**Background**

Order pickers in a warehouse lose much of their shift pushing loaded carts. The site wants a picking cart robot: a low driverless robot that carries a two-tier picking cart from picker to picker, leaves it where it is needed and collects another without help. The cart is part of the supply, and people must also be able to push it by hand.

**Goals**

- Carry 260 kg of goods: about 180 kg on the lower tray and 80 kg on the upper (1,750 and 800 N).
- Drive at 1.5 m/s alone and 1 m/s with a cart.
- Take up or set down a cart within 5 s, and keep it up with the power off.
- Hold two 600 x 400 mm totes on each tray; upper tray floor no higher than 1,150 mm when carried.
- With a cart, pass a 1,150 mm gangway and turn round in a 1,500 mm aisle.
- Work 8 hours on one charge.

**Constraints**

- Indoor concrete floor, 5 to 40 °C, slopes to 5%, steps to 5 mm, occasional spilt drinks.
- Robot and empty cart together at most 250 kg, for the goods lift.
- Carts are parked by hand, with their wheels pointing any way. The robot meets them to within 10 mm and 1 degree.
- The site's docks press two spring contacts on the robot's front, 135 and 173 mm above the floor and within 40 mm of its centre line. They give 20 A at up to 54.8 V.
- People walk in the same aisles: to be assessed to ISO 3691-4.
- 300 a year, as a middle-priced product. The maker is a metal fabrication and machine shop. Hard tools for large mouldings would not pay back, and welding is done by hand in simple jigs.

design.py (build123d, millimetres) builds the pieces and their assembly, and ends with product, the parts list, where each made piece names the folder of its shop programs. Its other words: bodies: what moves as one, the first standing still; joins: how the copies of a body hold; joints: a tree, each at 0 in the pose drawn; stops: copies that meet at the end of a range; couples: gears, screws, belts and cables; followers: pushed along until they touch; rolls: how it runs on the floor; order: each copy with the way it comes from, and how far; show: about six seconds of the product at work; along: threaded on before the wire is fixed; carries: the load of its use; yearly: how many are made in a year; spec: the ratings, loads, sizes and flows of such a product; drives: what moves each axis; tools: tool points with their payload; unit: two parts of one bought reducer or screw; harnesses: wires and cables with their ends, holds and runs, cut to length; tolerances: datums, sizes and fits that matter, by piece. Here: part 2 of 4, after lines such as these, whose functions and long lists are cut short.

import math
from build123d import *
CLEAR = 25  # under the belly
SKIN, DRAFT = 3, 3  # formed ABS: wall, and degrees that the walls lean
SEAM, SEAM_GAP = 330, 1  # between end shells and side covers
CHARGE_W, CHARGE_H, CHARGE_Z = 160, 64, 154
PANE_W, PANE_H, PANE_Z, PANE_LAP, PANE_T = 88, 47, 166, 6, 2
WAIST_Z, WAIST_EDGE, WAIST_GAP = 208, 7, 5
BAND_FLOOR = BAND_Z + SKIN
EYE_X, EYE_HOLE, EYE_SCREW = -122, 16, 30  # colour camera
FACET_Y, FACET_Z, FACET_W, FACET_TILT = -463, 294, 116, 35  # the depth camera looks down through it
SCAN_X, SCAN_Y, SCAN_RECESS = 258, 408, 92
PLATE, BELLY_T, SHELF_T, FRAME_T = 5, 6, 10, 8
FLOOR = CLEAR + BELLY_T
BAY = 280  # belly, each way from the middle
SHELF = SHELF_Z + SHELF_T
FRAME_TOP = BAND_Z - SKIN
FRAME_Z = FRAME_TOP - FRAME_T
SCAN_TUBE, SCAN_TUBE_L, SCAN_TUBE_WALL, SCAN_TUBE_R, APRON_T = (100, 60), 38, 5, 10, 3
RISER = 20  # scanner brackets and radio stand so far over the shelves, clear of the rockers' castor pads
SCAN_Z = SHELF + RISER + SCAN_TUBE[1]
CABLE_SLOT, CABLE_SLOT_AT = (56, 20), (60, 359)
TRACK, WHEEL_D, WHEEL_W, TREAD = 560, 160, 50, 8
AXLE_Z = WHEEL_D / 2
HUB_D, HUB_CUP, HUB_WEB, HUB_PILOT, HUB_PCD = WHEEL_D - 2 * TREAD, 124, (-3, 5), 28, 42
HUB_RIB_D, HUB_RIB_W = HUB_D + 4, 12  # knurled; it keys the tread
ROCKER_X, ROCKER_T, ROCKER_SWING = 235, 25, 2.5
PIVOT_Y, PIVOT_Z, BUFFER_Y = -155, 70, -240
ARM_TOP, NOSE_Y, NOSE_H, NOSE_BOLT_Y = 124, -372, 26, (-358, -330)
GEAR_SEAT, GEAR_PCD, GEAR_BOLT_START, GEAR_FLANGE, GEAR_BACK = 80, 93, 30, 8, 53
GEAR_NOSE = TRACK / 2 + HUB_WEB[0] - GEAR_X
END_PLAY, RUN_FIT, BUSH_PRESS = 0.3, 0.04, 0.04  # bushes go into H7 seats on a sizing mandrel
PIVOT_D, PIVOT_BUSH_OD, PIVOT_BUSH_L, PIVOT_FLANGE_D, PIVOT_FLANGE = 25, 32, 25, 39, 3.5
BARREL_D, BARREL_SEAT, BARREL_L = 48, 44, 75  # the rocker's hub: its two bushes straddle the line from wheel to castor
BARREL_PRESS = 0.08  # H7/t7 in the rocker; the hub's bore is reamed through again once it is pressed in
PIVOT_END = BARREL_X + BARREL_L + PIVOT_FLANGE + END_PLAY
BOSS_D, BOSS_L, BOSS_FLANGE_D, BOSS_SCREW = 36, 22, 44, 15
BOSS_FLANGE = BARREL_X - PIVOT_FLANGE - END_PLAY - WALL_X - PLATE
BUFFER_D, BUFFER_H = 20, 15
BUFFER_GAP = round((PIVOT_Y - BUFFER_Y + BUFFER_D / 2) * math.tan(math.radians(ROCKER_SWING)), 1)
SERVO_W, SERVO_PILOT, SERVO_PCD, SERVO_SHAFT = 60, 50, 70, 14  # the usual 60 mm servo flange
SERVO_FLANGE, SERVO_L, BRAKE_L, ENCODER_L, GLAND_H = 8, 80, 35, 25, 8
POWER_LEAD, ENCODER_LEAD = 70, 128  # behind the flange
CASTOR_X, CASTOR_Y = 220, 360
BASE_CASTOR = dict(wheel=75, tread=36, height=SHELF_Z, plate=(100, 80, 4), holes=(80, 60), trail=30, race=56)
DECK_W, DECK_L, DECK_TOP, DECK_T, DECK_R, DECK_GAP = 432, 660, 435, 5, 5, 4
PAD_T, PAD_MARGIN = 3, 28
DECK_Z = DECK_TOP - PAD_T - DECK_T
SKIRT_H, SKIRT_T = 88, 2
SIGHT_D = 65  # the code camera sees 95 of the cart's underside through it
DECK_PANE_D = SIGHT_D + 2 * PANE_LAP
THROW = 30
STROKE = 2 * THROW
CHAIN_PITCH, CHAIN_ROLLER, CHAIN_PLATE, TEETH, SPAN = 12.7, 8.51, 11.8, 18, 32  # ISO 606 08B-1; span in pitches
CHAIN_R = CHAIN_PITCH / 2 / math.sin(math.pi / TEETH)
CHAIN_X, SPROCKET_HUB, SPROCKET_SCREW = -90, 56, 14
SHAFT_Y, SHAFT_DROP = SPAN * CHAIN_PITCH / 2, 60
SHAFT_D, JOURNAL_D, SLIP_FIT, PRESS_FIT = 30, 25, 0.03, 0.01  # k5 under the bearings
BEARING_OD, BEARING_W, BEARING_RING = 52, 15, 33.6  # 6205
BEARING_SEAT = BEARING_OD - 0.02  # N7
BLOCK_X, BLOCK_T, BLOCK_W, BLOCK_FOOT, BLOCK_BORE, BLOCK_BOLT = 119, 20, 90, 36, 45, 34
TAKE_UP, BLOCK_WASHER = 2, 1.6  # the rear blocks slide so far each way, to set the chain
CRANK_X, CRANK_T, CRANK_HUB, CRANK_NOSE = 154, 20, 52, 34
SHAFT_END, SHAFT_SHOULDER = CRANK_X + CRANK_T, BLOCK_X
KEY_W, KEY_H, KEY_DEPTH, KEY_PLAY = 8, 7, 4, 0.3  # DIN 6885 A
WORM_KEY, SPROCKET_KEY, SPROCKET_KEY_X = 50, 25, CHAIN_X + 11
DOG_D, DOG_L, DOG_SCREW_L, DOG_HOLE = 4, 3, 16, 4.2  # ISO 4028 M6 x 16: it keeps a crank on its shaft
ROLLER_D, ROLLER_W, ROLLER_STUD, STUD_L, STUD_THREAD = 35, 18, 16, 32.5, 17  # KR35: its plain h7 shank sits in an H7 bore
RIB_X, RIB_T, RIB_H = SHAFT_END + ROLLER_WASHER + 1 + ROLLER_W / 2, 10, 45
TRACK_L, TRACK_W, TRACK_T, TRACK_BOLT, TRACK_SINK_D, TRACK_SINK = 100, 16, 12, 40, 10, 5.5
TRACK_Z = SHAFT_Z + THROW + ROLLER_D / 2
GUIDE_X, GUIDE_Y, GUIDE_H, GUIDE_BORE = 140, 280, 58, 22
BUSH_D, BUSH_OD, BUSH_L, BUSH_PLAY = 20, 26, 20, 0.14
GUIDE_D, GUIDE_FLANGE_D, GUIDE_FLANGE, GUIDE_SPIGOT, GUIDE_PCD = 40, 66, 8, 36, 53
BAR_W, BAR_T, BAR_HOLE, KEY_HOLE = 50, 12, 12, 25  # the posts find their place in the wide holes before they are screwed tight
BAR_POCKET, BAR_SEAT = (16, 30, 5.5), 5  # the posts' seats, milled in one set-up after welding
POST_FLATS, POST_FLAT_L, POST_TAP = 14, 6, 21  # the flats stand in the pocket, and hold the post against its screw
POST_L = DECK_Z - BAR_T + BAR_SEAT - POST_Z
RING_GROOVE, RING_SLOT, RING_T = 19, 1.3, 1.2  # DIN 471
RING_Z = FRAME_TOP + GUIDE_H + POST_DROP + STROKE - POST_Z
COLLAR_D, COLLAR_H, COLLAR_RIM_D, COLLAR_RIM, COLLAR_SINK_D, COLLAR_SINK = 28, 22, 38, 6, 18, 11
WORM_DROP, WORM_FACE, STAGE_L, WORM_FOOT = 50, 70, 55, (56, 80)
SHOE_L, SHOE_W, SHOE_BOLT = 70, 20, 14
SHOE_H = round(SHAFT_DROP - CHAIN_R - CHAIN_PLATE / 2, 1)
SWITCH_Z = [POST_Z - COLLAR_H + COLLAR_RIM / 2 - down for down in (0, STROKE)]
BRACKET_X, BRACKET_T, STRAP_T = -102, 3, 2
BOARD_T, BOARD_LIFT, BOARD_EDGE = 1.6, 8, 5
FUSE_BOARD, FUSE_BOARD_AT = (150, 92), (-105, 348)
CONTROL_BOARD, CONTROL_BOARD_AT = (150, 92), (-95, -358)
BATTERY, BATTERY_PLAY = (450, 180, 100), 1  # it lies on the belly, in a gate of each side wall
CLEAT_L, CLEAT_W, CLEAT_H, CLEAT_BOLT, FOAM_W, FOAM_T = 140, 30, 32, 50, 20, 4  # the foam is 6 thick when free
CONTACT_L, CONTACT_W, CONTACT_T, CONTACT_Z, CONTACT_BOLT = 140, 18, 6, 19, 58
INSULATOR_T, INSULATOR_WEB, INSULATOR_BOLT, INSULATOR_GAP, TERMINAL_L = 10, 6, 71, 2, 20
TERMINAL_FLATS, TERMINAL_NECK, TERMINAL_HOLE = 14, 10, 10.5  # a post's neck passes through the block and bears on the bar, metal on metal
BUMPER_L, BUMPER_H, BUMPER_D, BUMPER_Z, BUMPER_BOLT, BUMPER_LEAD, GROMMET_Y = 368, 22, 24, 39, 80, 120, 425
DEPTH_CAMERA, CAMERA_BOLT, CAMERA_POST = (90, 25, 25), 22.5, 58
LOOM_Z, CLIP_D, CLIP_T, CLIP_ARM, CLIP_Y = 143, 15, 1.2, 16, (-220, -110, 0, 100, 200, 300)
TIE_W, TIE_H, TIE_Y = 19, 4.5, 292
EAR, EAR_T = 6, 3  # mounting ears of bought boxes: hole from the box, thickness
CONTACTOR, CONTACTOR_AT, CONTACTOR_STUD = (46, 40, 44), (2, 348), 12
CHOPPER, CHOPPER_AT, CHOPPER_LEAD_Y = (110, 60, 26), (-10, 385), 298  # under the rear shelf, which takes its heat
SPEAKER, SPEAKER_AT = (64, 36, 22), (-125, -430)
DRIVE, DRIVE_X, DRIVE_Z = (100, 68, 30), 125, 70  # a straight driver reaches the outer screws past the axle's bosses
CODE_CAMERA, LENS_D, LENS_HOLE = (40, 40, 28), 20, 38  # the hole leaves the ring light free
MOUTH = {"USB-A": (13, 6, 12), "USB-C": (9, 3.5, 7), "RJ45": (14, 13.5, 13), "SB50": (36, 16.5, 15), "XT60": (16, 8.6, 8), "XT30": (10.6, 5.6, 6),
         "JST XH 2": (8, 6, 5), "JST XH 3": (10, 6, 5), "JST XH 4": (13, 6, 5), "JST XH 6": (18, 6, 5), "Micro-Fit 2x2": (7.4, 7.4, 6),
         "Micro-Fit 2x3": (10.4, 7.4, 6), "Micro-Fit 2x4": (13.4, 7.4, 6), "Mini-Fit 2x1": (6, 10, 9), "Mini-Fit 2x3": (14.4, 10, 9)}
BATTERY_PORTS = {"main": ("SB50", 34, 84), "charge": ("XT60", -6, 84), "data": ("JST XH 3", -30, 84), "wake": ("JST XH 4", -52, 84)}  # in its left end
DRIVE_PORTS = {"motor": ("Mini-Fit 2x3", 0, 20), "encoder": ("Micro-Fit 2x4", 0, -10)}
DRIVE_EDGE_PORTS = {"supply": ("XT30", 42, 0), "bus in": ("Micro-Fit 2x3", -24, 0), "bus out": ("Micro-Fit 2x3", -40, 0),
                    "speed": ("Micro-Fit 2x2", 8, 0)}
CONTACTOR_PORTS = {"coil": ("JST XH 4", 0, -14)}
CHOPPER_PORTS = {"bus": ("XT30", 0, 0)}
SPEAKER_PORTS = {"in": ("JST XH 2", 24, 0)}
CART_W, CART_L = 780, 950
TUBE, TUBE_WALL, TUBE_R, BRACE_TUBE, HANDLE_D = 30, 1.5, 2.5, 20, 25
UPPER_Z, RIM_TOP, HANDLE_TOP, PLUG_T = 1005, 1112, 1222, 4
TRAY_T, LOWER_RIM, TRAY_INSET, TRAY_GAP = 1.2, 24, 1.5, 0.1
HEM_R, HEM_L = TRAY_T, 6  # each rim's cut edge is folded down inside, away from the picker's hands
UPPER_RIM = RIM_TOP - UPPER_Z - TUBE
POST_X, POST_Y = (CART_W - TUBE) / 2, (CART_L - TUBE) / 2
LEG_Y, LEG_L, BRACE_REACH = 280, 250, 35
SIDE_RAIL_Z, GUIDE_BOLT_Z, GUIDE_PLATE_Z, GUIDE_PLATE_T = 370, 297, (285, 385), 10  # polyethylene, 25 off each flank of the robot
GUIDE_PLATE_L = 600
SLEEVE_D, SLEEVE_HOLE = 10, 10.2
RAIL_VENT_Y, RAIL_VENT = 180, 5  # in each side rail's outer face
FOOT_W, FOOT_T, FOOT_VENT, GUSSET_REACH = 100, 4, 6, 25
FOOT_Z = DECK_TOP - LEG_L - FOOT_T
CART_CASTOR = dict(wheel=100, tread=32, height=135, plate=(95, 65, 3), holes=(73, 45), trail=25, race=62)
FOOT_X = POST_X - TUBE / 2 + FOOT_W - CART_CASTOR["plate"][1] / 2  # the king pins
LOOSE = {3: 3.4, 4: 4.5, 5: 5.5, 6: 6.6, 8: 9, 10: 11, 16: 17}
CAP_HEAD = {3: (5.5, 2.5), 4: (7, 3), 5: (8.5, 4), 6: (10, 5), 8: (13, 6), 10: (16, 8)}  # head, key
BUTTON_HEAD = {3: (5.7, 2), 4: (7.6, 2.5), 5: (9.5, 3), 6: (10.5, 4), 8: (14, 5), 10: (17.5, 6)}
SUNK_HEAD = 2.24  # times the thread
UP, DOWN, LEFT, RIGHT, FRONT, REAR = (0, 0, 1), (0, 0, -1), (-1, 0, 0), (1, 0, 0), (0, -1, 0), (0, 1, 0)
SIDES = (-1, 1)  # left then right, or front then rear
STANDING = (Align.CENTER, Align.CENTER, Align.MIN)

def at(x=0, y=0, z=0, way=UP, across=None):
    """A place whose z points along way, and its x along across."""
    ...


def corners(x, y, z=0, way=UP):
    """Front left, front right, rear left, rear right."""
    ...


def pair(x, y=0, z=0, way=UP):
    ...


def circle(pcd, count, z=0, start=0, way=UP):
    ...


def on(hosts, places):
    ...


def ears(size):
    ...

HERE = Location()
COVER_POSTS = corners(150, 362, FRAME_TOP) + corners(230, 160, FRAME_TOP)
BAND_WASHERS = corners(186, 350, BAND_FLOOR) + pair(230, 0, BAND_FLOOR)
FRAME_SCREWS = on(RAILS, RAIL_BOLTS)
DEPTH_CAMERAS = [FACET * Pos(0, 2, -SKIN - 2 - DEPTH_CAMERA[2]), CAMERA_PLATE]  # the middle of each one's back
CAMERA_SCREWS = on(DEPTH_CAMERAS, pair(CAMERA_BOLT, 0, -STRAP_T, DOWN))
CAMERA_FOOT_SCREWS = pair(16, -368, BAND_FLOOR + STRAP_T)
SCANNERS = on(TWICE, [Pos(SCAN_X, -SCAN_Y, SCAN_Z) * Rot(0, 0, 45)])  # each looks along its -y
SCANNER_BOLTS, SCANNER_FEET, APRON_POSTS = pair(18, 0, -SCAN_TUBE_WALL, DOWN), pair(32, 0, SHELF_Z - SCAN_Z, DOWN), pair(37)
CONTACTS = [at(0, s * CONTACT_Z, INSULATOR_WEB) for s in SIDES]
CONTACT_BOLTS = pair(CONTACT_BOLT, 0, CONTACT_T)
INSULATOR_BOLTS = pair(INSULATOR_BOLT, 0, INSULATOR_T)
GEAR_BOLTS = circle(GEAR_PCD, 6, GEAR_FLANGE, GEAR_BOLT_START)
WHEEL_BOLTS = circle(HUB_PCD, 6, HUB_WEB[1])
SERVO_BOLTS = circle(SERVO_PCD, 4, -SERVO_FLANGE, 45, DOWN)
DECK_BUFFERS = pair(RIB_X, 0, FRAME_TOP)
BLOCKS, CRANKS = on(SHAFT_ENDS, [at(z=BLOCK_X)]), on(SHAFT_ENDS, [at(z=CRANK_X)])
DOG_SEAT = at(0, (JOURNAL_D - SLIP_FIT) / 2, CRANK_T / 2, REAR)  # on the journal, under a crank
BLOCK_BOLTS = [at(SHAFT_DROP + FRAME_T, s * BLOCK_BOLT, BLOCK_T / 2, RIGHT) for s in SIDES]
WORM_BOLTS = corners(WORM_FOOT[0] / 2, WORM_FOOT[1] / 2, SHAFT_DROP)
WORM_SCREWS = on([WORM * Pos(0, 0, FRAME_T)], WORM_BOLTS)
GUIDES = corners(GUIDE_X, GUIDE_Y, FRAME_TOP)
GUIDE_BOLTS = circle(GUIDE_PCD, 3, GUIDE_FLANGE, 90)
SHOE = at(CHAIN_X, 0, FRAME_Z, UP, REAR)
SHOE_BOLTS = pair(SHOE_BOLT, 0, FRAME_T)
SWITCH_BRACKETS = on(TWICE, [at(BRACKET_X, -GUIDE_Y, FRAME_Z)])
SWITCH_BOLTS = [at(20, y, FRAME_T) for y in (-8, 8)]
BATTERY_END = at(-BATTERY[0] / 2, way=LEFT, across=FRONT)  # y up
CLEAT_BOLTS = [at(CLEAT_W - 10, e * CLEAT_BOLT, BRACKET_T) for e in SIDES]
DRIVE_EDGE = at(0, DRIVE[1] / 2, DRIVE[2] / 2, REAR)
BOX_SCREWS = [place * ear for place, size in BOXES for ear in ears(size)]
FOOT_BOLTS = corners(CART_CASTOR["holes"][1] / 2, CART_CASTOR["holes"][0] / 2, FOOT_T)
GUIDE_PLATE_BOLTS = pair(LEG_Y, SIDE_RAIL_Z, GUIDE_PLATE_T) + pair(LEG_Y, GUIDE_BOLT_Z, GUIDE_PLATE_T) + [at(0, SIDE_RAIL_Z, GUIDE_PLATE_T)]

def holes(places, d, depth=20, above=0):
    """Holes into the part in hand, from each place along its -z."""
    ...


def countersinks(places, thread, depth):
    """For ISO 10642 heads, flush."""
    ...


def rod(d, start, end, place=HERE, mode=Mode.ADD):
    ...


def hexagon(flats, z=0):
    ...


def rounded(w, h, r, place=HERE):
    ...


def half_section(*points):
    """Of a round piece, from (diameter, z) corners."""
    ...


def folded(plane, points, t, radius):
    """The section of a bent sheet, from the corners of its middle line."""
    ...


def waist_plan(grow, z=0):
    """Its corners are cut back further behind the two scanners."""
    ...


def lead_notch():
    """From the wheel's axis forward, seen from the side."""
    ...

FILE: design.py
def make_top_frame():
    with BuildPart() as frame:
        with BuildSketch(Plane.XY.offset(FRAME_Z)):
            add(waist_plan(-WAIST_EDGE))
            with Locations(*corners(RIB_X, SHAFT_Y)):  # the deck's legs
                RectangleRounded(TRACK_W + 10, TRACK_L + 8, 4, mode=Mode.SUBTRACT)
            with Locations(*corners(100, 82)):  # hand holes
                RectangleRounded(126, 110, 20, mode=Mode.SUBTRACT)
            with Locations((-10, 240)):
                RectangleRounded(150, 160, 20, mode=Mode.SUBTRACT)
            with Locations((0, -296)):
                RectangleRounded(120, 56, 20, mode=Mode.SUBTRACT)
            with Locations(*corners(*CABLE_SLOT_AT)):  # wider than the plastic above, which guards the cables
                SlotOverall(CABLE_SLOT[0] + 8, CABLE_SLOT[1] + 8, mode=Mode.SUBTRACT)
            with Locations(*on([Pos(0, SHAFT_Y)], corners(BLOCK_X + BLOCK_T / 2, BLOCK_BOLT))):
                SlotCenterToCenter(2 * TAKE_UP, LOOSE[8], rotation=90, mode=Mode.SUBTRACT)
            Circle(LENS_HOLE / 2, mode=Mode.SUBTRACT)
        extrude(amount=FRAME_T)
        countersinks(FRAME_SCREWS, 8, FRAME_T)
        holes(on(BLOCKS[:2], BLOCK_BOLTS) + WORM_SCREWS, LOOSE[8])
        holes(GUIDES, GUIDE_SPIGOT + 0.4)
        holes(DECK_BUFFERS + COVER_POSTS, 6)
        holes(on(GUIDES, GUIDE_BOLTS) + BAND_WASHERS + CAMERA_FOOT_SCREWS, 5)
        holes(BOX_SCREWS, 4)
        holes(on([SHOE], SHOE_BOLTS), LOOSE[4])
        holes(on(SWITCH_BRACKETS, SWITCH_BOLTS), LOOSE[3])
    return frame.part


# ================================================================ drive modules
def make_rocker():
    """x runs to the rear, and y up from the floor."""
    crown, sole, heel = 2 * AXLE_Z - CLEAR, FLOOR + BUFFER_H + BUFFER_GAP, PIVOT_Z - BARREL_SEAT / 2 - 10
    nose = [(NOSE_Y, SHELF + NOSE_H), (NOSE_Y, SHELF)]
    under = [(10 - BAY, SHELF), (BUFFER_Y - 25, sole), (BUFFER_Y + 20, sole), (PIVOT_Y - 20, heel), (-70, heel), (-30, CLEAR)]
    tail = [(25, CLEAR), (AXLE_Z - CLEAR, AXLE_Z - 25), (AXLE_Z - CLEAR, AXLE_Z + 25), (25, crown)]
    over = [(-30, crown), (-80, ARM_TOP), (BUFFER_Y - 18, ARM_TOP), (PLATE - BAY, SHELF + NOSE_H)]
    with BuildPart() as rocker:
        with BuildSketch() as outline:
            Polygon(*nose, *under, *tail, *over, align=None)
            fillet(outline.vertices().sort_by(Axis.X)[2:], 18)
        extrude(amount=ROCKER_T / 2, both=True)
        with Locations((0, AXLE_Z)):
            Hole(GEAR_SEAT / 2)
            with PolarLocations(GEAR_PCD / 2, len(GEAR_BOLTS), GEAR_BOLT_START):
                Hole(5 / 2)
        with Locations((PIVOT_Y, PIVOT_Z)):
            Hole(BARREL_SEAT / 2)
        holes([at(y, SHELF + NOSE_H, 0, REAR) for y in NOSE_BOLT_Y], LOOSE[8], NOSE_H)
        chamfer([e for e in rocker.edges().filter_by(GeomType.CIRCLE) if e.is_closed and e.radius >= BARREL_SEAT / 2], 0.5)
        extrude(lead_notch(), amount=ROCKER_T, both=True, mode=Mode.SUBTRACT)
    return rocker.part


BARREL_SHANK = [(BARREL_SEAT - 1, 0), (BARREL_SEAT + BARREL_PRESS, 1), (BARREL_SEAT + BARREL_PRESS, ROCKER_T), (BARREL_D, ROCKER_T)]


def make_rocker_hub():
    with BuildPart() as hub:
        revolve(half_section((PIVOT_BUSH_OD, 0), *BARREL_SHANK, (BARREL_D, BARREL_L), (PIVOT_BUSH_OD, BARREL_L)), Axis.Z)
        chamfer(hub.edges().filter_by(GeomType.CIRCLE).group_by(SortBy.RADIUS)[0], 0.5)
    return hub.part


def make_rocker_axle():
    with BuildPart() as axle:
        rod(PIVOT_D, -PIVOT_END, PIVOT_END)
        chamfer(axle.edges().filter_by(GeomType.CIRCLE), 1)
        holes([at(0, 0, -PIVOT_END, DOWN), at(z=PIVOT_END)], 8, 16)
    return axle.part


BOSS_BORE = PIVOT_D + SLIP_FIT
BOSS_OUTSIDE = [(BOSS_D - 2, -BOSS_L), (BOSS_D, 1 - BOSS_L), (BOSS_D, 0), (BOSS_FLANGE_D - 1, 0), (BOSS_FLANGE_D, 0.5)]


def make_axle_boss():
    with BuildPart() as boss:
        revolve(half_section((BOSS_BORE, -BOSS_L), *BOSS_OUTSIDE, (BOSS_FLANGE_D, BOSS_FLANGE), (BOSS_BORE, BOSS_FLANGE)), Axis.Z)
        chamfer(boss.edges().filter_by(GeomType.CIRCLE).group_by(SortBy.RADIUS)[0], 0.5)
        holes([at(BOSS_D / 2, 0, -BOSS_SCREW, RIGHT)], 6, 8)
    return boss.part


def make_castor_pad():
    (length, width, _), (along, across) = BASE_CASTOR["plate"], BASE_CASTOR["holes"]
    with BuildPart() as pad:
        extrude(rounded(width, length, 7), amount=SHELF_T / 2, both=True)
        holes(corners(across / 2, along / 2, SHELF_T / 2) + [at(ROCKER_X - CASTOR_X, CASTOR_Y + y, SHELF_T / 2) for y in NOSE_BOLT_Y], 8)
    return pad.part


def make_wheel_hub():
    with BuildPart() as hub:
        Cylinder(HUB_D / 2, WHEEL_W)
        Cylinder(HUB_RIB_D / 2, HUB_RIB_W)
        rod(HUB_CUP, -WHEEL_W, HUB_WEB[0], mode=Mode.SUBTRACT)
        rod(HUB_CUP, HUB_WEB[1], WHEEL_W, mode=Mode.SUBTRACT)
        Hole(HUB_PILOT / 2)
        chamfer(hub.edges().filter_by(GeomType.CIRCLE).group_by(SortBy.RADIUS)[0].sort_by(Axis.Z)[0], 0.5)
        holes(WHEEL_BOLTS, LOOSE[6])
    return hub.part


def make_tread():
    with BuildPart() as tread:
        Cylinder(WHEEL_D / 2, WHEEL_W)
        fillet(tread.edges().filter_by(GeomType.CIRCLE), 5)
        Hole(HUB_D / 2)
        Cylinder(HUB_RIB_D / 2, HUB_RIB_W, mode=Mode.SUBTRACT)
    return tread.part


# ================================================================ lift
SHAFT_OUTSIDE = [(JOURNAL_D - 2, SHAFT_END), (JOURNAL_D - SLIP_FIT, SHAFT_END - 1), (JOURNAL_D - SLIP_FIT, SHAFT_SHOULDER + BEARING_W + 1),
                 (JOURNAL_D + PRESS_FIT, SHAFT_SHOULDER + BEARING_W), (JOURNAL_D + PRESS_FIT, SHAFT_SHOULDER),
                 (SHAFT_D - 1, SHAFT_SHOULDER), (SHAFT_D - SLIP_FIT, SHAFT_SHOULDER - 0.5)]
# Middle, length and shaft diameter; those of the cranks run out at the ends.
KEYWAYS = [(-SHAFT_END, 2 * CRANK_T, JOURNAL_D), (SPROCKET_KEY_X, SPROCKET_KEY, SHAFT_D), (0, WORM_KEY, SHAFT_D), (SHAFT_END, 2 * CRANK_T, JOURNAL_D)]


def key_seat(z, d):
    """On the floor of a keyway, which lies opposite the rollers."""
    return at(KEY_DEPTH - d / 2, 0, z, LEFT, UP)


def hub_keyway(d):
    with Locations(key_seat(0, d)):
        Box(2 * SHAFT_END, KEY_W, KEY_H + KEY_PLAY, align=STANDING, mode=Mode.SUBTRACT)


def make_crank_shaft():
    with BuildPart() as shaft:
        revolve(half_section((0, SHAFT_END), *SHAFT_OUTSIDE, *[(d, -z) for d, z in reversed(SHAFT_OUTSIDE)], (0, -SHAFT_END)), Axis.Z)
        for z, length, d in KEYWAYS:
            with BuildSketch(Plane(key_seat(z, d))):
                SlotOverall(length, KEY_W)
            extrude(amount=KEY_H, mode=Mode.SUBTRACT)
        seats = on([at(z=CRANK_X), at(0, 0, -CRANK_X, DOWN)], [DOG_SEAT])
        holes(seats, DOG_HOLE, DOG_L + 1)
        with Locations(*on(seats, [at(0, 0, -DOG_L - 1, DOWN)])):  # the drill's point
            Cone(DOG_HOLE / 2, 0, 0.3 * DOG_HOLE, align=STANDING, mode=Mode.SUBTRACT)
    return shaft.part


def make_crank():
    lean = math.degrees(math.acos((CRANK_HUB - CRANK_NOSE) / 2 / THROW))
    hub, nose = Vector(CRANK_HUB / 2, 0).rotate(Axis.Z, lean), Vector(THROW, 0) + Vector(CRANK_NOSE / 2, 0).rotate(Axis.Z, lean)
    with BuildPart() as crank:
        with BuildSketch():
            with BuildLine():
                ThreePointArc(hub, (-CRANK_HUB / 2, 0), (hub.X, -hub.Y))
                Line((hub.X, -hub.Y), (nose.X, -nose.Y))
                ThreePointArc((nose.X, -nose.Y), (THROW + CRANK_NOSE / 2, 0), nose)
                Line(nose, hub)
            make_face()
        extrude(amount=CRANK_T)
        with Locations(at(way=DOWN)):
            CounterSinkHole(JOURNAL_D / 2, JOURNAL_D / 2 + 0.5, CRANK_T, 90)
        hub_keyway(JOURNAL_D)
        holes([at(THROW, 0, CRANK_T)], ROLLER_STUD)
        holes([at(-CRANK_HUB / 2, 0, CRANK_T / 2, LEFT)], 6, 12)
        holes([DOG_SEAT], 6, 1, CRANK_HUB / 2)
    return crank.part


def make_bearing_block():
    """About the shaft: x runs up to the top frame."""
    with BuildPart() as block:
        with BuildSketch() as outline:
            with Locations(((SHAFT_DROP - BLOCK_FOOT) / 2, 0)):
                Rectangle(SHAFT_DROP + BLOCK_FOOT, BLOCK_W)
            fillet(outline.vertices().group_by(Axis.X)[0], 15)
        extrude(amount=BLOCK_T)
        Hole(BLOCK_BORE / 2)
        with Locations(at(way=DOWN)):
            CounterSinkHole(BEARING_SEAT / 2, BEARING_OD / 2 + 0.5, BEARING_W, 90)
        holes(BLOCK_BOLTS, 8, FRAME_T + 20)
    return block.part


def make_track():
    with BuildPart() as track:
        Box(TRACK_L, TRACK_W, TRACK_T, align=STANDING)
        with Locations(*pair(TRACK_BOLT, 0, TRACK_T)):
            CounterBoreHole(LOOSE[5] / 2, TRACK_SINK_D / 2, TRACK_SINK)
    return track.part


GUIDE_TOP = [(GUIDE_D - 2, GUIDE_H), (GUIDE_D, GUIDE_H - 1), (GUIDE_D, GUIDE_FLANGE), (GUIDE_FLANGE_D - 1, GUIDE_FLANGE),
             (GUIDE_FLANGE_D, GUIDE_FLANGE - 0.5)]
GUIDE_FOOT = [(GUIDE_SPIGOT - 2, -FRAME_T), (GUIDE_SPIGOT, 1 - FRAME_T), (GUIDE_SPIGOT, 0), (GUIDE_FLANGE_D - 1, 0), (GUIDE_FLANGE_D, 0.5)]
GUIDE_SEAT = [(BUSH_OD + 1, GUIDE_H), (BUSH_OD, GUIDE_H - 0.5), (BUSH_OD, GUIDE_H - BUSH_L), (GUIDE_BORE, GUIDE_H - BUSH_L)]


def make_guide_housing():
    with BuildPart() as housing:
        revolve(half_section(*reversed(GUIDE_SEAT), *GUIDE_TOP, *reversed(GUIDE_FOOT), (GUIDE_BORE, -FRAME_T)), Axis.Z)
        holes(GUIDE_BOLTS, LOOSE[5])
    return housing.part


def make_guide_post():
    with BuildPart() as post:
        rod(BUSH_D, 0, POST_L)
        chamfer(post.edges().filter_by(GeomType.CIRCLE), 1)
        revolve(half_section((RING_GROOVE, RING_Z), (BUSH_OD, RING_Z), (BUSH_OD, RING_Z + RING_SLOT), (RING_GROOVE, RING_Z + RING_SLOT)), Axis.Z,
                mode=Mode.SUBTRACT)
        with Locations(*pair((POST_FLATS + BUSH_D) / 2, 0, POST_L - POST_FLAT_L)):
            Box(BUSH_D, BUSH_D, POST_FLAT_L, align=STANDING, mode=Mode.SUBTRACT)
        holes([at(way=DOWN), at(z=POST_L)], 10, POST_TAP)
    return post.part


COLLAR_OUTSIDE = [(COLLAR_D - 1, COLLAR_H), (COLLAR_D, COLLAR_H - 0.5), (COLLAR_D, COLLAR_RIM), (COLLAR_RIM_D, COLLAR_RIM), (COLLAR_RIM_D, 0)]


def make_collar():
    """Keeps the deck in; its rim is the end switches' target."""
    with BuildPart() as collar:
        revolve(half_section((0, COLLAR_H), *COLLAR_OUTSIDE, (0, 0)), Axis.Z)
        with Locations(at(way=DOWN)):
            CounterBoreHole(LOOSE[10] / 2, COLLAR_SINK_D / 2, COLLAR_SINK)
    return collar.part


def make_chain_shoe():
    with BuildPart() as shoe:
        with BuildSketch(Plane.XZ) as outline:
            Rectangle(SHOE_L, SHOE_H, align=(Align.CENTER, Align.MAX))
            fillet(outline.vertices().group_by(Axis.Y)[0], 10)
        extrude(amount=SHOE_W / 2, both=True)
        holes(SHOE_BOLTS, 4, FRAME_T + 10)
    return shoe.part


def make_switch_bracket():
    t = BRACKET_T
    with BuildPart() as bracket:
        extrude(folded(Plane.XZ, [(30, -t / 2), (t / 2, -t / 2), (t / 2, SWITCH_Z[1] - FRAME_Z - 14)], t, t), amount=15, both=True)
        holes([at(t, 0, z - FRAME_Z, RIGHT) for z in SWITCH_Z], 12.5)
        holes(SWITCH_BOLTS, 3)
    return bracket.part


def make_deck_plate():
    with BuildPart() as plate:
        extrude(rounded(DECK_W, DECK_L, DECK_R), amount=DECK_T)
        Hole(SIGHT_D / 2)
        holes(corners(GUIDE_X, GUIDE_Y, DECK_T), KEY_HOLE)  # way to the posts' screws
    return plate.part


def make_deck_rib():
    """Under the deck plate, with a leg down to each track and a foot over the buffer."""
    leg, foot = DECK_Z - TRACK_Z - TRACK_T, DECK_Z - STROKE - FRAME_TOP - BUFFER_H
    hanging = (Align.CENTER, Align.MAX)
    with BuildPart() as rib:
        with BuildSketch(Plane.YZ) as outline:
            Rectangle(DECK_L - 30, RIB_H, align=hanging)
            with Locations(*pair(SHAFT_Y)):
                Rectangle(TRACK_L, leg, align=hanging)
            Rectangle(2 * BUFFER_D, foot, align=hanging)
            fillet(outline.vertices().group_by(Axis.Y)[-2], 10)
            with Locations(*pair(SHAFT_Y, -leg / 2 - 5)):
                SlotOverall(90, 50, rotation=90, mode=Mode.SUBTRACT)
        extrude(amount=RIB_T / 2, both=True)
        holes([at(0, e * SHAFT_Y + s * TRACK_BOLT, -leg, DOWN) for e in SIDES for s in SIDES], 5, 12)
    return rib.part


def make_deck_bar():
    with BuildPart() as bar:
        Box(2 * RIB_X - RIB_T, BAR_W, BAR_T, align=STANDING)
        for seat in pair(GUIDE_X):
            extrude(rounded(*BAR_POCKET, seat), amount=BAR_SEAT, mode=Mode.SUBTRACT)
        holes(pair(GUIDE_X, 0, BAR_T), BAR_HOLE)
    return bar.part


def make_deck_skirt():
    x, y = (DECK_W - SKIRT_T) / 2, (DECK_L - SKIRT_T) / 2
    with BuildPart() as skirt:
        extrude(folded(Plane.XY, [(-x, -SEAM_GAP / 2), (-x, -y), (x, -y), (x, -SEAM_GAP / 2)], SKIRT_T, DECK_R - SKIRT_T), amount=SKIRT_H, dir=DOWN)
    return skirt.part


def make_grip_pad():
    with BuildPart() as pad:
        extrude(rounded(DECK_W - 2 * PAD_MARGIN, DECK_L - 2 * PAD_MARGIN, 15), amount=PAD_T)
        Hole(DECK_PANE_D / 2 + SEAM_GAP / 2)
        holes(corners(GUIDE_X, GUIDE_Y, PAD_T), KEY_HOLE)
    return pad.part


def make_deck_window():
    """It lies on the deck plate, 1 under the pad's face, where a cloth wipes it."""
    with BuildPart() as pane:
        rod(DECK_PANE_D, 0, PANE_T)
    return pane.part


# ================================================================ holders of the electrics
def board(size):
    with BuildPart() as laminate:
        Box(*size, BOARD_T, align=STANDING)
        holes(corners(size[0] / 2 - BOARD_EDGE, size[1] / 2 - BOARD_EDGE, BOARD_T) + [at(z=BOARD_T)], 3.2)
    return laminate.part


def make_fuse_board():
    return board(FUSE_BOARD)


def make_control_board():
    return board(CONTROL_BOARD)

def make_battery_cleat():
    """An angle on the belly, against each end of the pack."""
    t = BRACKET_T
    with BuildPart() as cleat:
        extrude(folded(Plane.XZ, [(CLEAT_W, t / 2), (t / 2, t / 2), (t / 2, CLEAT_H)], t, t), amount=CLEAT_L / 2, both=True)
        holes(CLEAT_BOLTS, LOOSE[6])
    return cleat.part


def make_scanner_bracket():
    """A slice of rectangular tube."""
    (w, h), t = SCAN_TUBE, SCAN_TUBE_WALL
    with BuildPart() as bracket:
        with BuildSketch(Plane.XZ):
            with Locations((0, -h / 2)):
                RectangleRounded(w, h, SCAN_TUBE_R)
                RectangleRounded(w - 2 * t, h - 2 * t, SCAN_TUBE_R - t, mode=Mode.SUBTRACT)
        extrude(amount=SCAN_TUBE_L / 2, both=True)
        holes(SCANNER_BOLTS, LOOSE[3])
        holes(SCANNER_BOLTS, LOOSE[6], -t, h)  # the driver's way
        holes(SCANNER_FEET + APRON_POSTS, 5, SHELF_T + RISER + t)
    return bracket.part


def make_scanner_apron():
    """The dark floor of the recess round a scanner; it keeps fingers and litter out."""
    with BuildPart() as apron:
        with BuildSketch():
            with Locations((0, 27)):
                RectangleRounded(SCAN_RECESS + 10, 98, 4)
            RectangleRounded(62, 62, 8, mode=Mode.SUBTRACT)
            add(SCANNERS[0].inverse() * waist_plan(-WAIST_EDGE, SCAN_Z), mode=Mode.SUBTRACT)
        extrude(amount=APRON_T)
        holes(APRON_POSTS, LOOSE[5], 0, APRON_T)
    return apron.part


def make_camera_bracket():
    t = STRAP_T
    top, foot = (DEPTH_CAMERAS[0] * Pos(0, DEPTH_CAMERA[1] / 2, -t / 2)).position, BAND_FLOOR + t / 2
    heel = top.Y + (top.Z - foot) * math.tan(math.radians(FACET_TILT))
    with BuildPart() as bracket:
        extrude(folded(Plane.YZ, [(top.Y, top.Z), (heel, foot), (CAMERA_FOOT_SCREWS[0].position.Y + 10, foot)], t, t), amount=CAMERA_BOLT + 6,
                both=True)
        holes(CAMERA_SCREWS, LOOSE[3], 5, 1)
        holes(CAMERA_FOOT_SCREWS, LOOSE[5])
    return bracket.part


def make_camera_plate():
    with BuildPart() as plate:
        extrude(rounded(2 * CAMERA_POST + 18, DEPTH_CAMERA[1], 3), amount=-STRAP_T)
        holes(pair(CAMERA_BOLT), LOOSE[3])
        holes(pair(CAMERA_POST), LOOSE[5])
        extrude(rounded(11, 16, 2, DEPTH_PORT), amount=STRAP_T, mode=Mode.SUBTRACT)
    return plate.part


def make_contact_block():
    with BuildPart() as block:
        extrude(rounded(CHARGE_W - 2 * INSULATOR_GAP, CHARGE_H - INSULATOR_GAP, 3), amount=INSULATOR_T)
        with Locations(*CONTACTS):
            Box(CHARGE_W, CONTACT_W + END_PLAY, CONTACT_T, align=STANDING, mode=Mode.SUBTRACT)
        holes(on(CONTACTS, CONTACT_BOLTS), TERMINAL_HOLE)
        countersinks(INSULATOR_BOLTS, 4, INSULATOR_T)
    return block.part


def make_contact_bar():
    with BuildPart() as bar:
        Box(CONTACT_L, CONTACT_W, CONTACT_T, align=STANDING)
        countersinks(CONTACT_BOLTS, 5, CONTACT_T)
    return bar.part


TERMINAL_OUTSIDE = [(TERMINAL_NECK - 0.6, -INSULATOR_WEB), (TERMINAL_NECK, 0.3 - INSULATOR_WEB), (TERMINAL_NECK, 0)]


def make_terminal_post():
    with BuildPart() as post:
        extrude(hexagon(TERMINAL_FLATS), amount=TERMINAL_L)
        revolve(half_section((0, -INSULATOR_WEB), *TERMINAL_OUTSIDE, (0, 0)), Axis.Z)
        Hole(5 / 2)
    return post.part


# ================================================================ cart
def tube_section(size):
    with BuildSketch() as section:
        RectangleRounded(size, size, TUBE_R)
        RectangleRounded(size - 2 * TUBE_WALL, size - 2 * TUBE_WALL, TUBE_R - TUBE_WALL, mode=Mode.SUBTRACT)
    return section.sketch


def square_tube(length, cross_holes=()):
    with BuildPart() as tube:
        extrude(tube_section(TUBE), amount=length)
        for z in cross_holes:
            holes([at(TUBE / 2, 0, z, RIGHT)], LOOSE[6])
            holes([at(-TUBE / 2, 0, z, LEFT)], SLEEVE_HOLE)
    return tube.part


def make_front_post():
    return square_tube(RIM_TOP - PLUG_T - DECK_TOP)


def make_rear_post():
    return square_tube(HANDLE_TOP - PLUG_T - DECK_TOP)


def make_long_tube():
    return square_tube(CART_L - 2 * TUBE)


def make_cross_tube():
    return square_tube(CART_W - 2 * TUBE)


def make_leg():
    return square_tube(LEG_L, [z - FOOT_Z - FOOT_T for z in (GUIDE_BOLT_Z, SIDE_RAIL_Z)])


def make_side_rail():
    with BuildPart() as tube:
        add(square_tube(2 * LEG_Y - TUBE, [LEG_Y - TUBE / 2]))
        holes([at(TUBE / 2, 0, LEG_Y - TUBE / 2 + RAIL_VENT_Y, RIGHT)], RAIL_VENT)
    return tube.part


BRACE_L, GUSSET_L = (reach * math.sqrt(2) for reach in (BRACE_REACH, GUSSET_REACH))  # along the tube's axis


def mitred_tube(size, length):
    with BuildPart() as tube:
        extrude(tube_section(size), amount=length + size, both=True)
        for s in SIDES:
            split(bisect_by=Plane((0, 0, s * length / 2), REAR, (-1, 0, s)), keep=Keep.BOTTOM)
    return tube.part


def make_brace():
    return mitred_tube(BRACE_TUBE, BRACE_L)


def make_bolt_sleeve():
    """Keeps a guide plate's bolt from crushing the tube."""
    return sleeve(SLEEVE_D - 2 * TUBE_WALL, SLEEVE_D, TUBE - TUBE_WALL)


def make_handle():
    return sleeve(HANDLE_D - 2 * TUBE_WALL, HANDLE_D, CART_W - 2 * TUBE)


def tray(rim):
    """Four hemmed rims; the corners are notched for the posts."""
    t = TRAY_T
    fold = rim - HEM_R - t
    with BuildPart() as pan:
        for plane, span, length in ((Plane.XZ, CART_W, CART_L), (Plane.YZ, CART_L, CART_W)):
            inside, reach = span / 2 - TRAY_INSET - t, length / 2 - TUBE - TRAY_GAP
            half = [(inside + t / 2, t / 2), (inside + t / 2, fold)]
            extrude(folded(plane, [(-u, z) for u, z in reversed(half)] + half, t, t), amount=reach, both=True)
            with BuildSketch(plane):  # hems
                with Locations((inside - HEM_R, fold)):
                    Circle(HEM_R + t)
                    Circle(HEM_R, mode=Mode.SUBTRACT)
                    Rectangle(rim, rim, align=(Align.CENTER, Align.MAX), mode=Mode.SUBTRACT)
                with Locations((inside - 2 * HEM_R, fold)):
                    Rectangle(t, HEM_L, align=Align.MAX)
                mirror(about=Plane.YZ)
            extrude(amount=reach, both=True)
    return pan.part


def make_lower_tray():
    return tray(LOWER_RIM)


def make_upper_tray():
    return tray(UPPER_RIM)


def make_foot():
    """About the castor's king pin; the leg stands on its inner end, toward -x."""
    length, width, _ = CART_CASTOR["plate"]
    with BuildPart() as foot:
        extrude(rounded(FOOT_W, length, 5, at((width - FOOT_W) / 2)), amount=FOOT_T)
        holes(FOOT_BOLTS, LOOSE[8])
        holes([at(x, 0, FOOT_T) for x in (POST_X - FOOT_X, 0)], FOOT_VENT)  # vent the leg and the gusset
    return foot.part


def make_gusset():
    """A wedge of the leg's tube, between the leg's outer face and its foot."""
    return mitred_tube(TUBE, GUSSET_L)


def make_guide_plate():
    """A rubbing board with mitred ends, along which the robot's band slides in."""
    with BuildPart() as plate:
        with BuildSketch(Plane.XZ.offset(-GUIDE_PLATE_Z[1])):
            Trapezoid(GUIDE_PLATE_L, GUIDE_PLATE_T, 45, align=(Align.CENTER, Align.MIN))
        extrude(amount=GUIDE_PLATE_Z[1] - GUIDE_PLATE_Z[0])
        countersinks(GUIDE_PLATE_BOLTS, 6, GUIDE_PLATE_T)
    return plate.part


# ================================================================ standard parts
def cap_screw(d, length):
    head, key = CAP_HEAD[d]
    with BuildPart() as screw:
        rod(d, -length, 0)
        rod(head, 0, d)
        extrude(hexagon(key, d), amount=-d / 2, mode=Mode.SUBTRACT)
    return screw.part


def button_screw(d, length):
    head, key = BUTTON_HEAD[d]
    high = 0.55 * d
    with BuildPart() as screw:
        revolve(half_section((0, -length), (d, -length), (d, 0), (head, 0), (head, high / 6), (0.85 * head, high / 2), (head / 2, high), (0, high)),
                Axis.Z)
        extrude(hexagon(key, high), amount=-0.7 * high, mode=Mode.SUBTRACT)
    return screw.part


def sunk_screw(d, length):
    with BuildPart() as screw:
        revolve(half_section((0, -length), (d, -length), (d, (1 - SUNK_HEAD) * d / 2), (SUNK_HEAD * d, 0), (0, 0)), Axis.Z)
        extrude(hexagon(round(1.2 * d) / 2), amount=-0.4 * d, mode=Mode.SUBTRACT)
    return screw.part


def set_screw(d, length):
    with BuildPart() as screw:
        rod(d, -length, 0)
        extrude(hexagon(d / 2), amount=-d / 2, mode=Mode.SUBTRACT)
    return screw.part


def make_dog_screw():
    """About the shoulder behind its point."""
    with BuildPart() as screw:
        add(Pos(0, 0, DOG_SCREW_L - DOG_L) * set_screw(6, DOG_SCREW_L - DOG_L))
        rod(DOG_D, -DOG_L, 0)
    return screw.part


def nut(d, flats, high):
    with BuildPart() as body:
        extrude(hexagon(flats), amount=high)
        Hole(d / 2)
    return body.part


def lock_nut():
    """ISO 7040 M6."""
    with BuildPart() as body:
        extrude(hexagon(10), amount=5.2)
        rod(9, 5.2, 7)
        Hole(6 / 2)
    return body.part


def standoff(d, flats, length, stud, tapped):
    with BuildPart() as post:
        extrude(hexagon(flats), amount=length)
        rod(d, -stud, 0)
        holes([at(z=length)], d, tapped)
    return post.part


def sleeve(bore, outside, length):
    with BuildPart() as ring:
        rod(outside, 0, length)
        Hole(bore / 2)
    return ring.part


def panel_sleeve(wall, bore, shank, flange, lip, gap):
    """A compression limiter, about the panel's outer face."""
    with BuildPart() as limiter:
        rod(shank, -wall, gap)
        rod(flange, gap, gap + lip)
        Hole(bore / 2)
    return limiter.part


def make_post_circlip():
    """DIN 471 20 x 1.2, sprung into its groove."""
    inner, back, lug, gap = RING_GROOVE / 2, 2.6, 4, 3.6
    with BuildPart() as ring:
        with BuildSketch():
            with Locations((0, 0.2 * back)):
                Circle(inner + 0.8 * back)
            with Locations((0, -inner)):
                Rectangle(gap + 2 * lug, 2 * lug)
                Rectangle(gap, 2 * lug, mode=Mode.SUBTRACT)
            Circle(inner + lug, mode=Mode.INTERSECT)
            Circle(inner, mode=Mode.SUBTRACT)
            with PolarLocations(inner + lug / 2, 2, -110, 80):  # for the pliers
                Circle(1, mode=Mode.SUBTRACT)
        extrude(amount=RING_T)
    return ring.part


def parallel_key(length):
    with BuildPart() as key:
        with BuildSketch():
            SlotOverall(length, KEY_W)
        extrude(amount=KEY_H)
    return key.part


def make_pivot_bush():
    with BuildPart() as bush:
        rod(PIVOT_BUSH_OD + BUSH_PRESS, PIVOT_FLANGE - PIVOT_BUSH_L, 0)
        rod(PIVOT_FLANGE_D, 0, PIVOT_FLANGE)
        Hole((PIVOT_D + RUN_FIT) / 2)
    return bush.part


def make_buffer():
    with BuildPart() as buffer:
        rod(BUFFER_D, 0, BUFFER_H)
        rod(6, -BELLY_T, 0)
    return buffer.part


def make_grommet():
    with BuildPart() as grommet:
        rod(16, -SHELF_T, 0)
        rod(21, 0, 2)
        rod(18, -SHELF_T - 2, -SHELF_T)
        Hole(11 / 2)
    return grommet.part


def make_battery_foam():
    with BuildPart() as foam:
        Box(CLEAT_L, FOAM_W, FOAM_T, align=STANDING)
    return foam.part


def make_loom_clip():
    with BuildPart() as clip:
        with BuildSketch(Plane.XZ):
            Rectangle(CLIP_ARM + 5, 2 * CLIP_T, align=Align.MIN)
            with Locations((0, CLIP_D / 2 + CLIP_T)):
                Circle(CLIP_D / 2 + CLIP_T)
                Circle(CLIP_D / 2, mode=Mode.SUBTRACT)
        extrude(amount=5, both=True)
        holes([at(CLIP_ARM, 0, 2 * CLIP_T)], LOOSE[4])
    return clip.part


def make_tie_mount():
    with BuildPart() as mount:
        extrude(rounded(TIE_W, TIE_W, 2), amount=1.5)
        Box(9, 6, TIE_H, align=STANDING)
        with Locations((0, 0, 1.5)):
            Box(4.5, 6, 1.7, align=STANDING, mode=Mode.SUBTRACT)
    return mount.part


# ================================================================ bought units
FORK_T, RACE_H, KING_PIN, CASTOR_AXLE = 3, 10, 12, 10
PEDAL_AT, PEDAL_KNEE, PEDAL_L = (-41, -26), 15, 32
PEDAL_PIN = at(PEDAL_AT[0], 0, PEDAL_AT[1], REAR)


def castor_plate(c):
    crown = -c["plate"][2] - RACE_H - FORK_T
    with BuildPart() as plate:
        extrude(rounded(*c["plate"][:2], 7), amount=-c["plate"][2])
        holes(corners(*(h / 2 for h in c["holes"])), LOOSE[8])
        rod(c["race"] - 6, -c["plate"][2] - RACE_H / 2, -c["plate"][2])  # upper ball race
        rod(KING_PIN, crown - 0.1, -c["plate"][2])
        rod(KING_PIN + 8, crown - 3, crown - 0.1)
    return plate.part


def castor_axle(c):
    return at(-c["trail"], 0, c["wheel"] / 2 - c["height"], REAR)


def castor_fork(c, braked=False):
    top, inside, half = -c["plate"][2] - RACE_H, c["tread"] + 8, c["race"] / 2
    x, _, z = castor_axle(c).position
    heel = [(-half - 12, top), (PEDAL_AT[0] - 8, PEDAL_AT[1])] if braked else [(-half, top)]
    with BuildPart() as fork:
        with BuildSketch(Plane.XZ) as side:
            Polygon((half, top - 8), (half, top), *heel, (x - 13, z - 12), (x + 9, z - 12), align=None)
            fillet(side.vertices().group_by(Axis.Y)[0], 10)
        extrude(amount=inside / 2 + FORK_T, both=True)
        with Locations(at(0, 0, top - FORK_T, DOWN)):
            Box(2 * c["wheel"], inside, c["height"], align=STANDING, mode=Mode.SUBTRACT)
        rod(c["race"] - 1, top, top + RACE_H / 2)  # lower ball race
        rod(KING_PIN + 0.1, top - FORK_T, 0, mode=Mode.SUBTRACT)
        rod(CASTOR_AXLE, -inside / 2, inside / 2, castor_axle(c))
        for s in SIDES:  # the axle's head and nut
            extrude(castor_axle(c) * hexagon(16, s * (inside / 2 + FORK_T)), amount=s * 6)
        if braked:
            rod(5, -inside / 2, inside / 2, PEDAL_PIN)
    return fork.part


def castor_wheel(c):
    rim, w = c["wheel"] - 20, c["tread"] / 2
    half = [(rim + 4, 4), (rim, 4), (rim, w), (rim - 8, w), (rim - 14, 5), (28, 5), (24, w + 3.8), (CASTOR_AXLE + 0.1, w + 3.8)]
    with BuildPart() as wheel:
        revolve(half_section(*half, *[(d, -z) for d, z in reversed(half)]), Axis.Z)
    return wheel.part


def castor_tyre(c):
    with BuildPart() as tyre:
        Cylinder(c["wheel"] / 2, c["tread"])
        fillet(tyre.edges().filter_by(GeomType.CIRCLE), 6)
        Hole(c["wheel"] / 2 - 10)
        rod(c["wheel"] - 16, -4, 4, mode=Mode.SUBTRACT)  # keyed on the rim's rib
    return tyre.part


def make_castor_pedal():
    x, z = PEDAL_AT
    knee, tip = x - PEDAL_KNEE, x - PEDAL_L
    with BuildPart() as pedal:
        with BuildSketch(Plane.XZ):
            Polygon((x, z + 3), (knee, z + 3), (tip, z - 5), (tip + 1, z - 8), (knee + 1, z - 1), (x, z - 3), align=None)
            with Locations(PEDAL_AT):
                Circle(5)
                Circle(5 / 2, mode=Mode.SUBTRACT)
        extrude(amount=CART_CASTOR["tread"] / 2 + 3.8, both=True)
    return pedal.part


def servo_section(z):
    """Square, with its corners hollowed for the flange screws."""
    with BuildSketch(Plane.XY.offset(z)) as section:
        Rectangle(SERVO_W, SERVO_W)
        with GridLocations(SERVO_W, SERVO_W, 2, 2):
            RectangleRounded(21, 21, 5, mode=Mode.SUBTRACT)
    return section.sketch


def servo_gland(behind):
    return at(SERVO_W / 2 + GLAND_H, 0, -behind, RIGHT)


def make_servo_stator():
    with BuildPart() as stator:
        extrude(rounded(SERVO_W, SERVO_W, 8), amount=-SERVO_FLANGE)
        extrude(servo_section(-SERVO_FLANGE), amount=SERVO_FLANGE - SERVO_L)
        rod(SERVO_PILOT - SLIP_FIT, 0, 3)
        rod(14, -GLAND_H, 0, servo_gland(POWER_LEAD))
        rod(31, 10 - SERVO_L, -12, mode=Mode.SUBTRACT)
        Hole(15.1 / 2)
        holes(SERVO_BOLTS, LOOSE[5])
    return stator.part


def servo_shaft(place=HERE, mode=Mode.ADD):
    """14 x 30 with its 5 mm key."""
    rod(SERVO_SHAFT, 0, 30, place, mode)
    with Locations(place * Pos(SERVO_SHAFT / 2 - 0.5, 0, 4)):
        Box(5, 5, 24, align=STANDING, mode=mode)


def make_servo_rotor():
    with BuildPart() as rotor:
        rod(15, -SERVO_L - BRAKE_L - 10, 3)
        rod(30, 10.2 - SERVO_L, -12.2)  # magnets
        rod(42, -SERVO_L - 12, -SERVO_L - 8)  # brake disc
        servo_shaft()
    return rotor.part


def make_servo_brake():
    with BuildPart() as brake:
        extrude(servo_section(-SERVO_L), amount=-BRAKE_L)
        rod(43, -SERVO_L - 12.2, -SERVO_L - 7.8, mode=Mode.SUBTRACT)
        rod(16, -SERVO_L - BRAKE_L, -SERVO_L, mode=Mode.SUBTRACT)
    return brake.part


def make_servo_encoder():
    with BuildPart() as encoder:
        extrude(servo_section(-SERVO_L - BRAKE_L), amount=-ENCODER_L)
        rod(11, -GLAND_H, 0, servo_gland(ENCODER_LEAD))
        holes([at(z=-SERVO_L - BRAKE_L)], 16, 11)
    return encoder.part


def servo_seat(place):
    """A gearbox's recess and tapped holes for the servo flange."""
    rod(SERVO_PILOT, 0, 4, place, Mode.SUBTRACT)
    holes(on([place], SERVO_BOLTS), 5, SERVO_FLANGE + 11)


def make_wheel_gearbox():
    with BuildPart() as case:
        revolve(half_section((0, -36), (70, -36), (70, -ROCKER_T), (GEAR_SEAT - SLIP_FIT - 2, -ROCKER_T), (GEAR_SEAT - SLIP_FIT, 1 - ROCKER_T),
                             (GEAR_SEAT - SLIP_FIT, 0),
                             (104, 0), (104, GEAR_FLANGE), (76, GEAR_FLANGE), (76, GEAR_NOSE - 3), (0, GEAR_NOSE - 3)), Axis.Z)
        extrude(rounded(SERVO_W, SERVO_W, 8, at(z=-GEAR_BACK)), amount=GEAR_BACK - 36)
        rod(26.1, -GEAR_BACK, 0, mode=Mode.SUBTRACT)
        rod(34.1, 19.9 - GEAR_BACK, 30.1 - GEAR_BACK, mode=Mode.SUBTRACT)
        rod(56.1, -16, GEAR_NOSE, mode=Mode.SUBTRACT)
        rod(64.1, 3.9, 24.1, mode=Mode.SUBTRACT)
        holes(GEAR_BOLTS, LOOSE[5], GEAR_FLANGE)
        servo_seat(at(z=-GEAR_BACK))
    return case.part


def make_wheel_gearbox_output():
    with BuildPart() as carrier:
        rod(56, -15.5, GEAR_NOSE)
        rod(64, 4, 24)  # its pair of bearings
        rod(HUB_PILOT - SLIP_FIT, GEAR_NOSE, GEAR_NOSE + 5)
        rod(13, -15.5, 0, mode=Mode.SUBTRACT)
        holes(circle(HUB_PCD, len(WHEEL_BOLTS), GEAR_NOSE), 6, 14)
    return carrier.part


def make_wheel_gearbox_sun():
    with BuildPart() as sun:
        rod(26, 5, 36)
        rod(34, 20, 30)  # its bearing
        rod(12, 36, GEAR_BACK - 1)
        servo_shaft(mode=Mode.SUBTRACT)
    return sun.part


ALONG_SHAFT, ALONG_WORM = at(way=RIGHT), at(0, 0, -WORM_DROP, REAR)


def make_lift_gearbox():
    with BuildPart() as case:
        rod(106, -38, 38, ALONG_SHAFT)
        extrude(rounded(74, 100, 6, at(z=SHAFT_DROP)), amount=-35)
        rod(58, -52, WORM_FACE, ALONG_WORM)
        extrude(rounded(64, 64, 8, ALONG_WORM * Pos(0, 0, WORM_FACE)), amount=-10)
        rod(45.1, -38, 38, ALONG_SHAFT, Mode.SUBTRACT)
        rod(82, -12.1, 12.1, ALONG_SHAFT, Mode.SUBTRACT)
        rod(22.1, -45, WORM_FACE, ALONG_WORM, Mode.SUBTRACT)
        holes(WORM_BOLTS, 8, 15)
    return case.part


def make_lift_planetary_stage():
    with BuildPart() as stage:
        extrude(rounded(SERVO_W, SERVO_W, 8), amount=20)
        rod(SERVO_W - 2, 20, STAGE_L)
        Hole(26.1 / 2)
        servo_seat(HERE)
    return stage.part


def make_lift_worm():
    with BuildPart() as worm:
        rod(26, 5, STAGE_L - 0.1)
        rod(22, 36, STAGE_L + WORM_FACE + 44.9)
        servo_shaft(mode=Mode.SUBTRACT)
    return worm.part


def make_lift_worm_wheel():
    with BuildPart() as wheel:
        Cylinder(45 / 2, 84)
        Cylinder(77 / 2, 24)
        Hole(SHAFT_D / 2)
        hub_keyway(SHAFT_D)
    return wheel.part


def make_sprocket():
    tip = 2 * CHAIN_R + 5
    with BuildPart() as sprocket:
        revolve(half_section((SHAFT_D, -3.6), (tip - 12, -3.6), (tip, -2), (tip, 2), (tip - 12, 3.6), (SPROCKET_HUB, 3.6), (SPROCKET_HUB, 24.4),
                             (SHAFT_D, 24.4)), Axis.Z)
        with BuildSketch():
            with PolarLocations(CHAIN_R, TEETH):
                Circle(CHAIN_ROLLER / 2 + 0.1)
                Polygon((-1.7, -3.9), (5, -6.6), (5, 6.6), (-1.7, 3.9), align=None)
        extrude(amount=3.6, both=True, mode=Mode.SUBTRACT)
        hub_keyway(SHAFT_D)
        holes([at(-SPROCKET_HUB / 2, 0, SPROCKET_SCREW, LEFT)], 6, 12)
    return sprocket.part


def make_chain():
    run = [Vector(k * CHAIN_PITCH - SHAFT_Y, CHAIN_R) for k in range(SPAN)]
    run += [Vector(SHAFT_Y, 0) + Vector(0, CHAIN_R).rotate(Axis.Z, -360 * k / TEETH) for k in range(TEETH // 2)]
    pins = run + [-p for p in run]
    links = [Location((p + q) / 2, math.degrees(math.atan2(q.Y - p.Y, q.X - p.X))) for p, q in zip(pins, pins[1:] + pins[:1])]
    with BuildPart() as chain:
        with BuildSketch():
            with Locations(*pins):
                Circle(CHAIN_ROLLER / 2)
        extrude(amount=6, both=True)
        for plates, z, high in ((links[::2], 3.9, CHAIN_PLATE), (links[1::2], 5.7, CHAIN_PLATE - 1)):
            with BuildSketch(Plane.XY.offset(z), Plane.XY.offset(-z - 1.6)):
                with Locations(*plates):
                    SlotCenterToCenter(CHAIN_PITCH, high)
            extrude(amount=1.6)
    return chain.part


def make_roller_stud():
    with BuildPart() as stud:
        rod(ROLLER_STUD, -STUD_L, ROLLER_W)
        rod(27, 0, 2.9)
        rod(27, ROLLER_W - 0.9, ROLLER_W + 1.5)
        extrude(hexagon(8, ROLLER_W + 1.5), amount=-5, mode=Mode.SUBTRACT)
    return stud.part


def make_roller():
    with BuildPart() as roller:
        rod(ROLLER_D, 1, ROLLER_W + 1)
        Hole(ROLLER_STUD / 2 + 0.03)
        holes([at(z=ROLLER_W + 1), at(0, 0, 1, DOWN)], 27.4, 2)
    return roller.part


def proximity_switch(length):
    with BuildPart() as switch:
        rod(12, 0, length - 5)
        rod(8, length - 5, length)
    return switch.part


def sockets(face, ports):
    for kind, x, y in ports.values():
        with Locations(face * at(x, y, 0, DOWN)):
            Box(*MOUTH[kind], align=STANDING, mode=Mode.SUBTRACT)
            with Locations((0, 0, 1)):  # its contacts
                Box(MOUTH[kind][0] - 3, 0.8, MOUTH[kind][2] - 1, align=STANDING)


def eared_box(size, ports, ribs=0):
    """A housing with two mounting ears, sockets in its lid and cooling grooves along its flanks."""
    w, d, h = size
    with BuildPart() as box:
        extrude(rounded(w, d, 3), amount=h)
        extrude(rounded(w + 4 * EAR, d / 2, 3), amount=EAR_T)
        holes(ears(size), LOOSE[4])
        sockets(at(z=h), ports)
        if ribs:
            with Locations((0, 0, EAR_T)):
                with GridLocations(w / (ribs + 1), d, ribs, 2):
                    Box(4, 8, h, align=STANDING, mode=Mode.SUBTRACT)
    return box.part


def make_servo_drive():
    with BuildPart() as drive:
        add(eared_box(DRIVE, DRIVE_PORTS))
        sockets(DRIVE_EDGE, DRIVE_EDGE_PORTS)
    return drive.part


def make_contactor():
    with BuildPart() as contactor:
        add(eared_box(CONTACTOR, CONTACTOR_PORTS))
        for terminal in pair(CONTACTOR_STUD, 0, CONTACTOR[2]):
            rod(12, 0, 3, terminal)
            rod(5, -8, 3, terminal, Mode.SUBTRACT)
    return contactor.part


def make_speaker():
    with BuildPart() as speaker:
        add(eared_box(SPEAKER, SPEAKER_PORTS))
        with Locations(at(-8, 0, SPEAKER[2], DOWN)):
            Cone(15, 5, 5, align=STANDING, mode=Mode.SUBTRACT)
    return speaker.part


def make_aerial():
    with BuildPart() as aerial:
        revolve(half_section((0, 0), (10, 0), (10, 14), (7, 48), (0, 50)), Axis.Z)
    return aerial.part


def make_battery():
    with BuildPart() as pack:
        Box(*BATTERY, align=STANDING)
        fillet(pack.edges().filter_by(Axis.X), 4)
        sockets(BATTERY_END, BATTERY_PORTS)
        for high, z, start, depth in ((24, 50, 0, 25), (32, 46, 4, 21)):  # a pull, with a lip for the fingers
            extrude(rounded(100, high, 5, BATTERY_END * Pos(0, z, -start)), amount=-depth, mode=Mode.SUBTRACT)
    return pack.part


CODE_PORT = at(0, -CODE_CAMERA[1] / 2, CODE_CAMERA[2] / 2, FRONT)
DEPTH_PORT = at(37, 0, 0, DOWN, REAR)
SCANNER_PORTS = pair(10, 50, -4, REAR)  # Ethernet; supply and outputs
EYE_DEPTH, STOP_DEPTH, POWER_DEPTH, STOP_TRAVEL = 25, 40, 32, 4
EYE_PORT, STOP_PORT, POWER_PORT = (at(0, 0, -depth, DOWN) for depth in (EYE_DEPTH, STOP_DEPTH, POWER_DEPTH))
BUMPER_PORT = at(BUMPER_LEAD, way=DOWN)
CHOPPER_PORT = at(0, CHOPPER[1] / 2, CHOPPER[2] - 8, REAR)
USB_SOCKET, STOP_SOCKET, BUTTON_SOCKET = ({"only": (kind, 0, 0)} for kind in ("USB-C", "JST XH 4", "JST XH 6"))


def make_brake_chopper():
    with BuildPart() as chopper:
        add(eared_box(CHOPPER, {}))
        sockets(CHOPPER_PORT, CHOPPER_PORTS)
    return chopper.part


def make_code_camera():
    with BuildPart() as camera:
        add(eared_box(CODE_CAMERA, {}))
        rod(LENS_D, -4, 0)
        sockets(CODE_PORT, USB_SOCKET)
    return camera.part


def make_depth_camera():
    with BuildPart() as camera:
        extrude(rounded(*DEPTH_CAMERA[:2], 8), amount=DEPTH_CAMERA[2])
        holes([at(x, 0, DEPTH_CAMERA[2]) for x in (-32, -17, 12, 33)], 9, 1)
        holes(pair(CAMERA_BOLT, 0, 0, DOWN), 3, 6)
        sockets(DEPTH_PORT, USB_SOCKET)
    return camera.part


def make_colour_camera():
    with BuildPart() as camera:
        extrude(rounded(2 * EYE_SCREW + 10, 14, 4, at(z=-SKIN)), amount=-6)
        extrude(rounded(32, 30, 3, at(z=-SKIN)), amount=SKIN - EYE_DEPTH)
        rod(EYE_HOLE - 1, -SKIN, 0)
        holes([HERE], 9, 1)
        holes(pair(EYE_SCREW), 3)
        sockets(EYE_PORT, USB_SOCKET)
    return camera.part


def make_scanner():
    with BuildPart() as scanner:
        extrude(rounded(60, 60, 8), amount=36)
        chamfer(scanner.edges().group_by(Axis.Z)[-1], 2)
        with Locations((0, 32, -2)):  # plug head
            Box(42, 20, 24)
        for port in SCANNER_PORTS:
            rod(12, -8, 0, port)
        holes(pair(9, -30, 28, FRONT), 4, 1)  # lamps
        holes(SCANNER_BOLTS, 3, SCAN_TUBE_WALL + 7)
    return scanner.part


def make_scanner_hood():
    with BuildPart() as hood:
        revolve(half_section((0, 36), (56, 36), (56, 40), (51, 83), (47, 86), (0, 86)), Axis.Z)
    return hood.part


def make_bumper():
    with BuildPart() as edge:
        Box(BUMPER_L, BUMPER_H, BUMPER_D, align=STANDING)
        fillet(edge.edges().filter_by(Axis.X).group_by(Axis.Z)[-1], 8)
        holes(pair(BUMPER_BOLT, 0, 0, DOWN), 4, 7)
        sockets(BUMPER_PORT, {"loop": ("JST XH 2", 0, 0)})
    return edge.part


def make_stop_body():
    with BuildPart() as body:
        rod(28, 0, 4)
        rod(22, -16, 0)
        extrude(rounded(15, 15, 2, at(z=-16)), amount=16 - STOP_DEPTH)
        holes([at(z=4)], 16.1, 8 + STOP_TRAVEL)
        sockets(STOP_PORT, STOP_SOCKET)
    return body.part
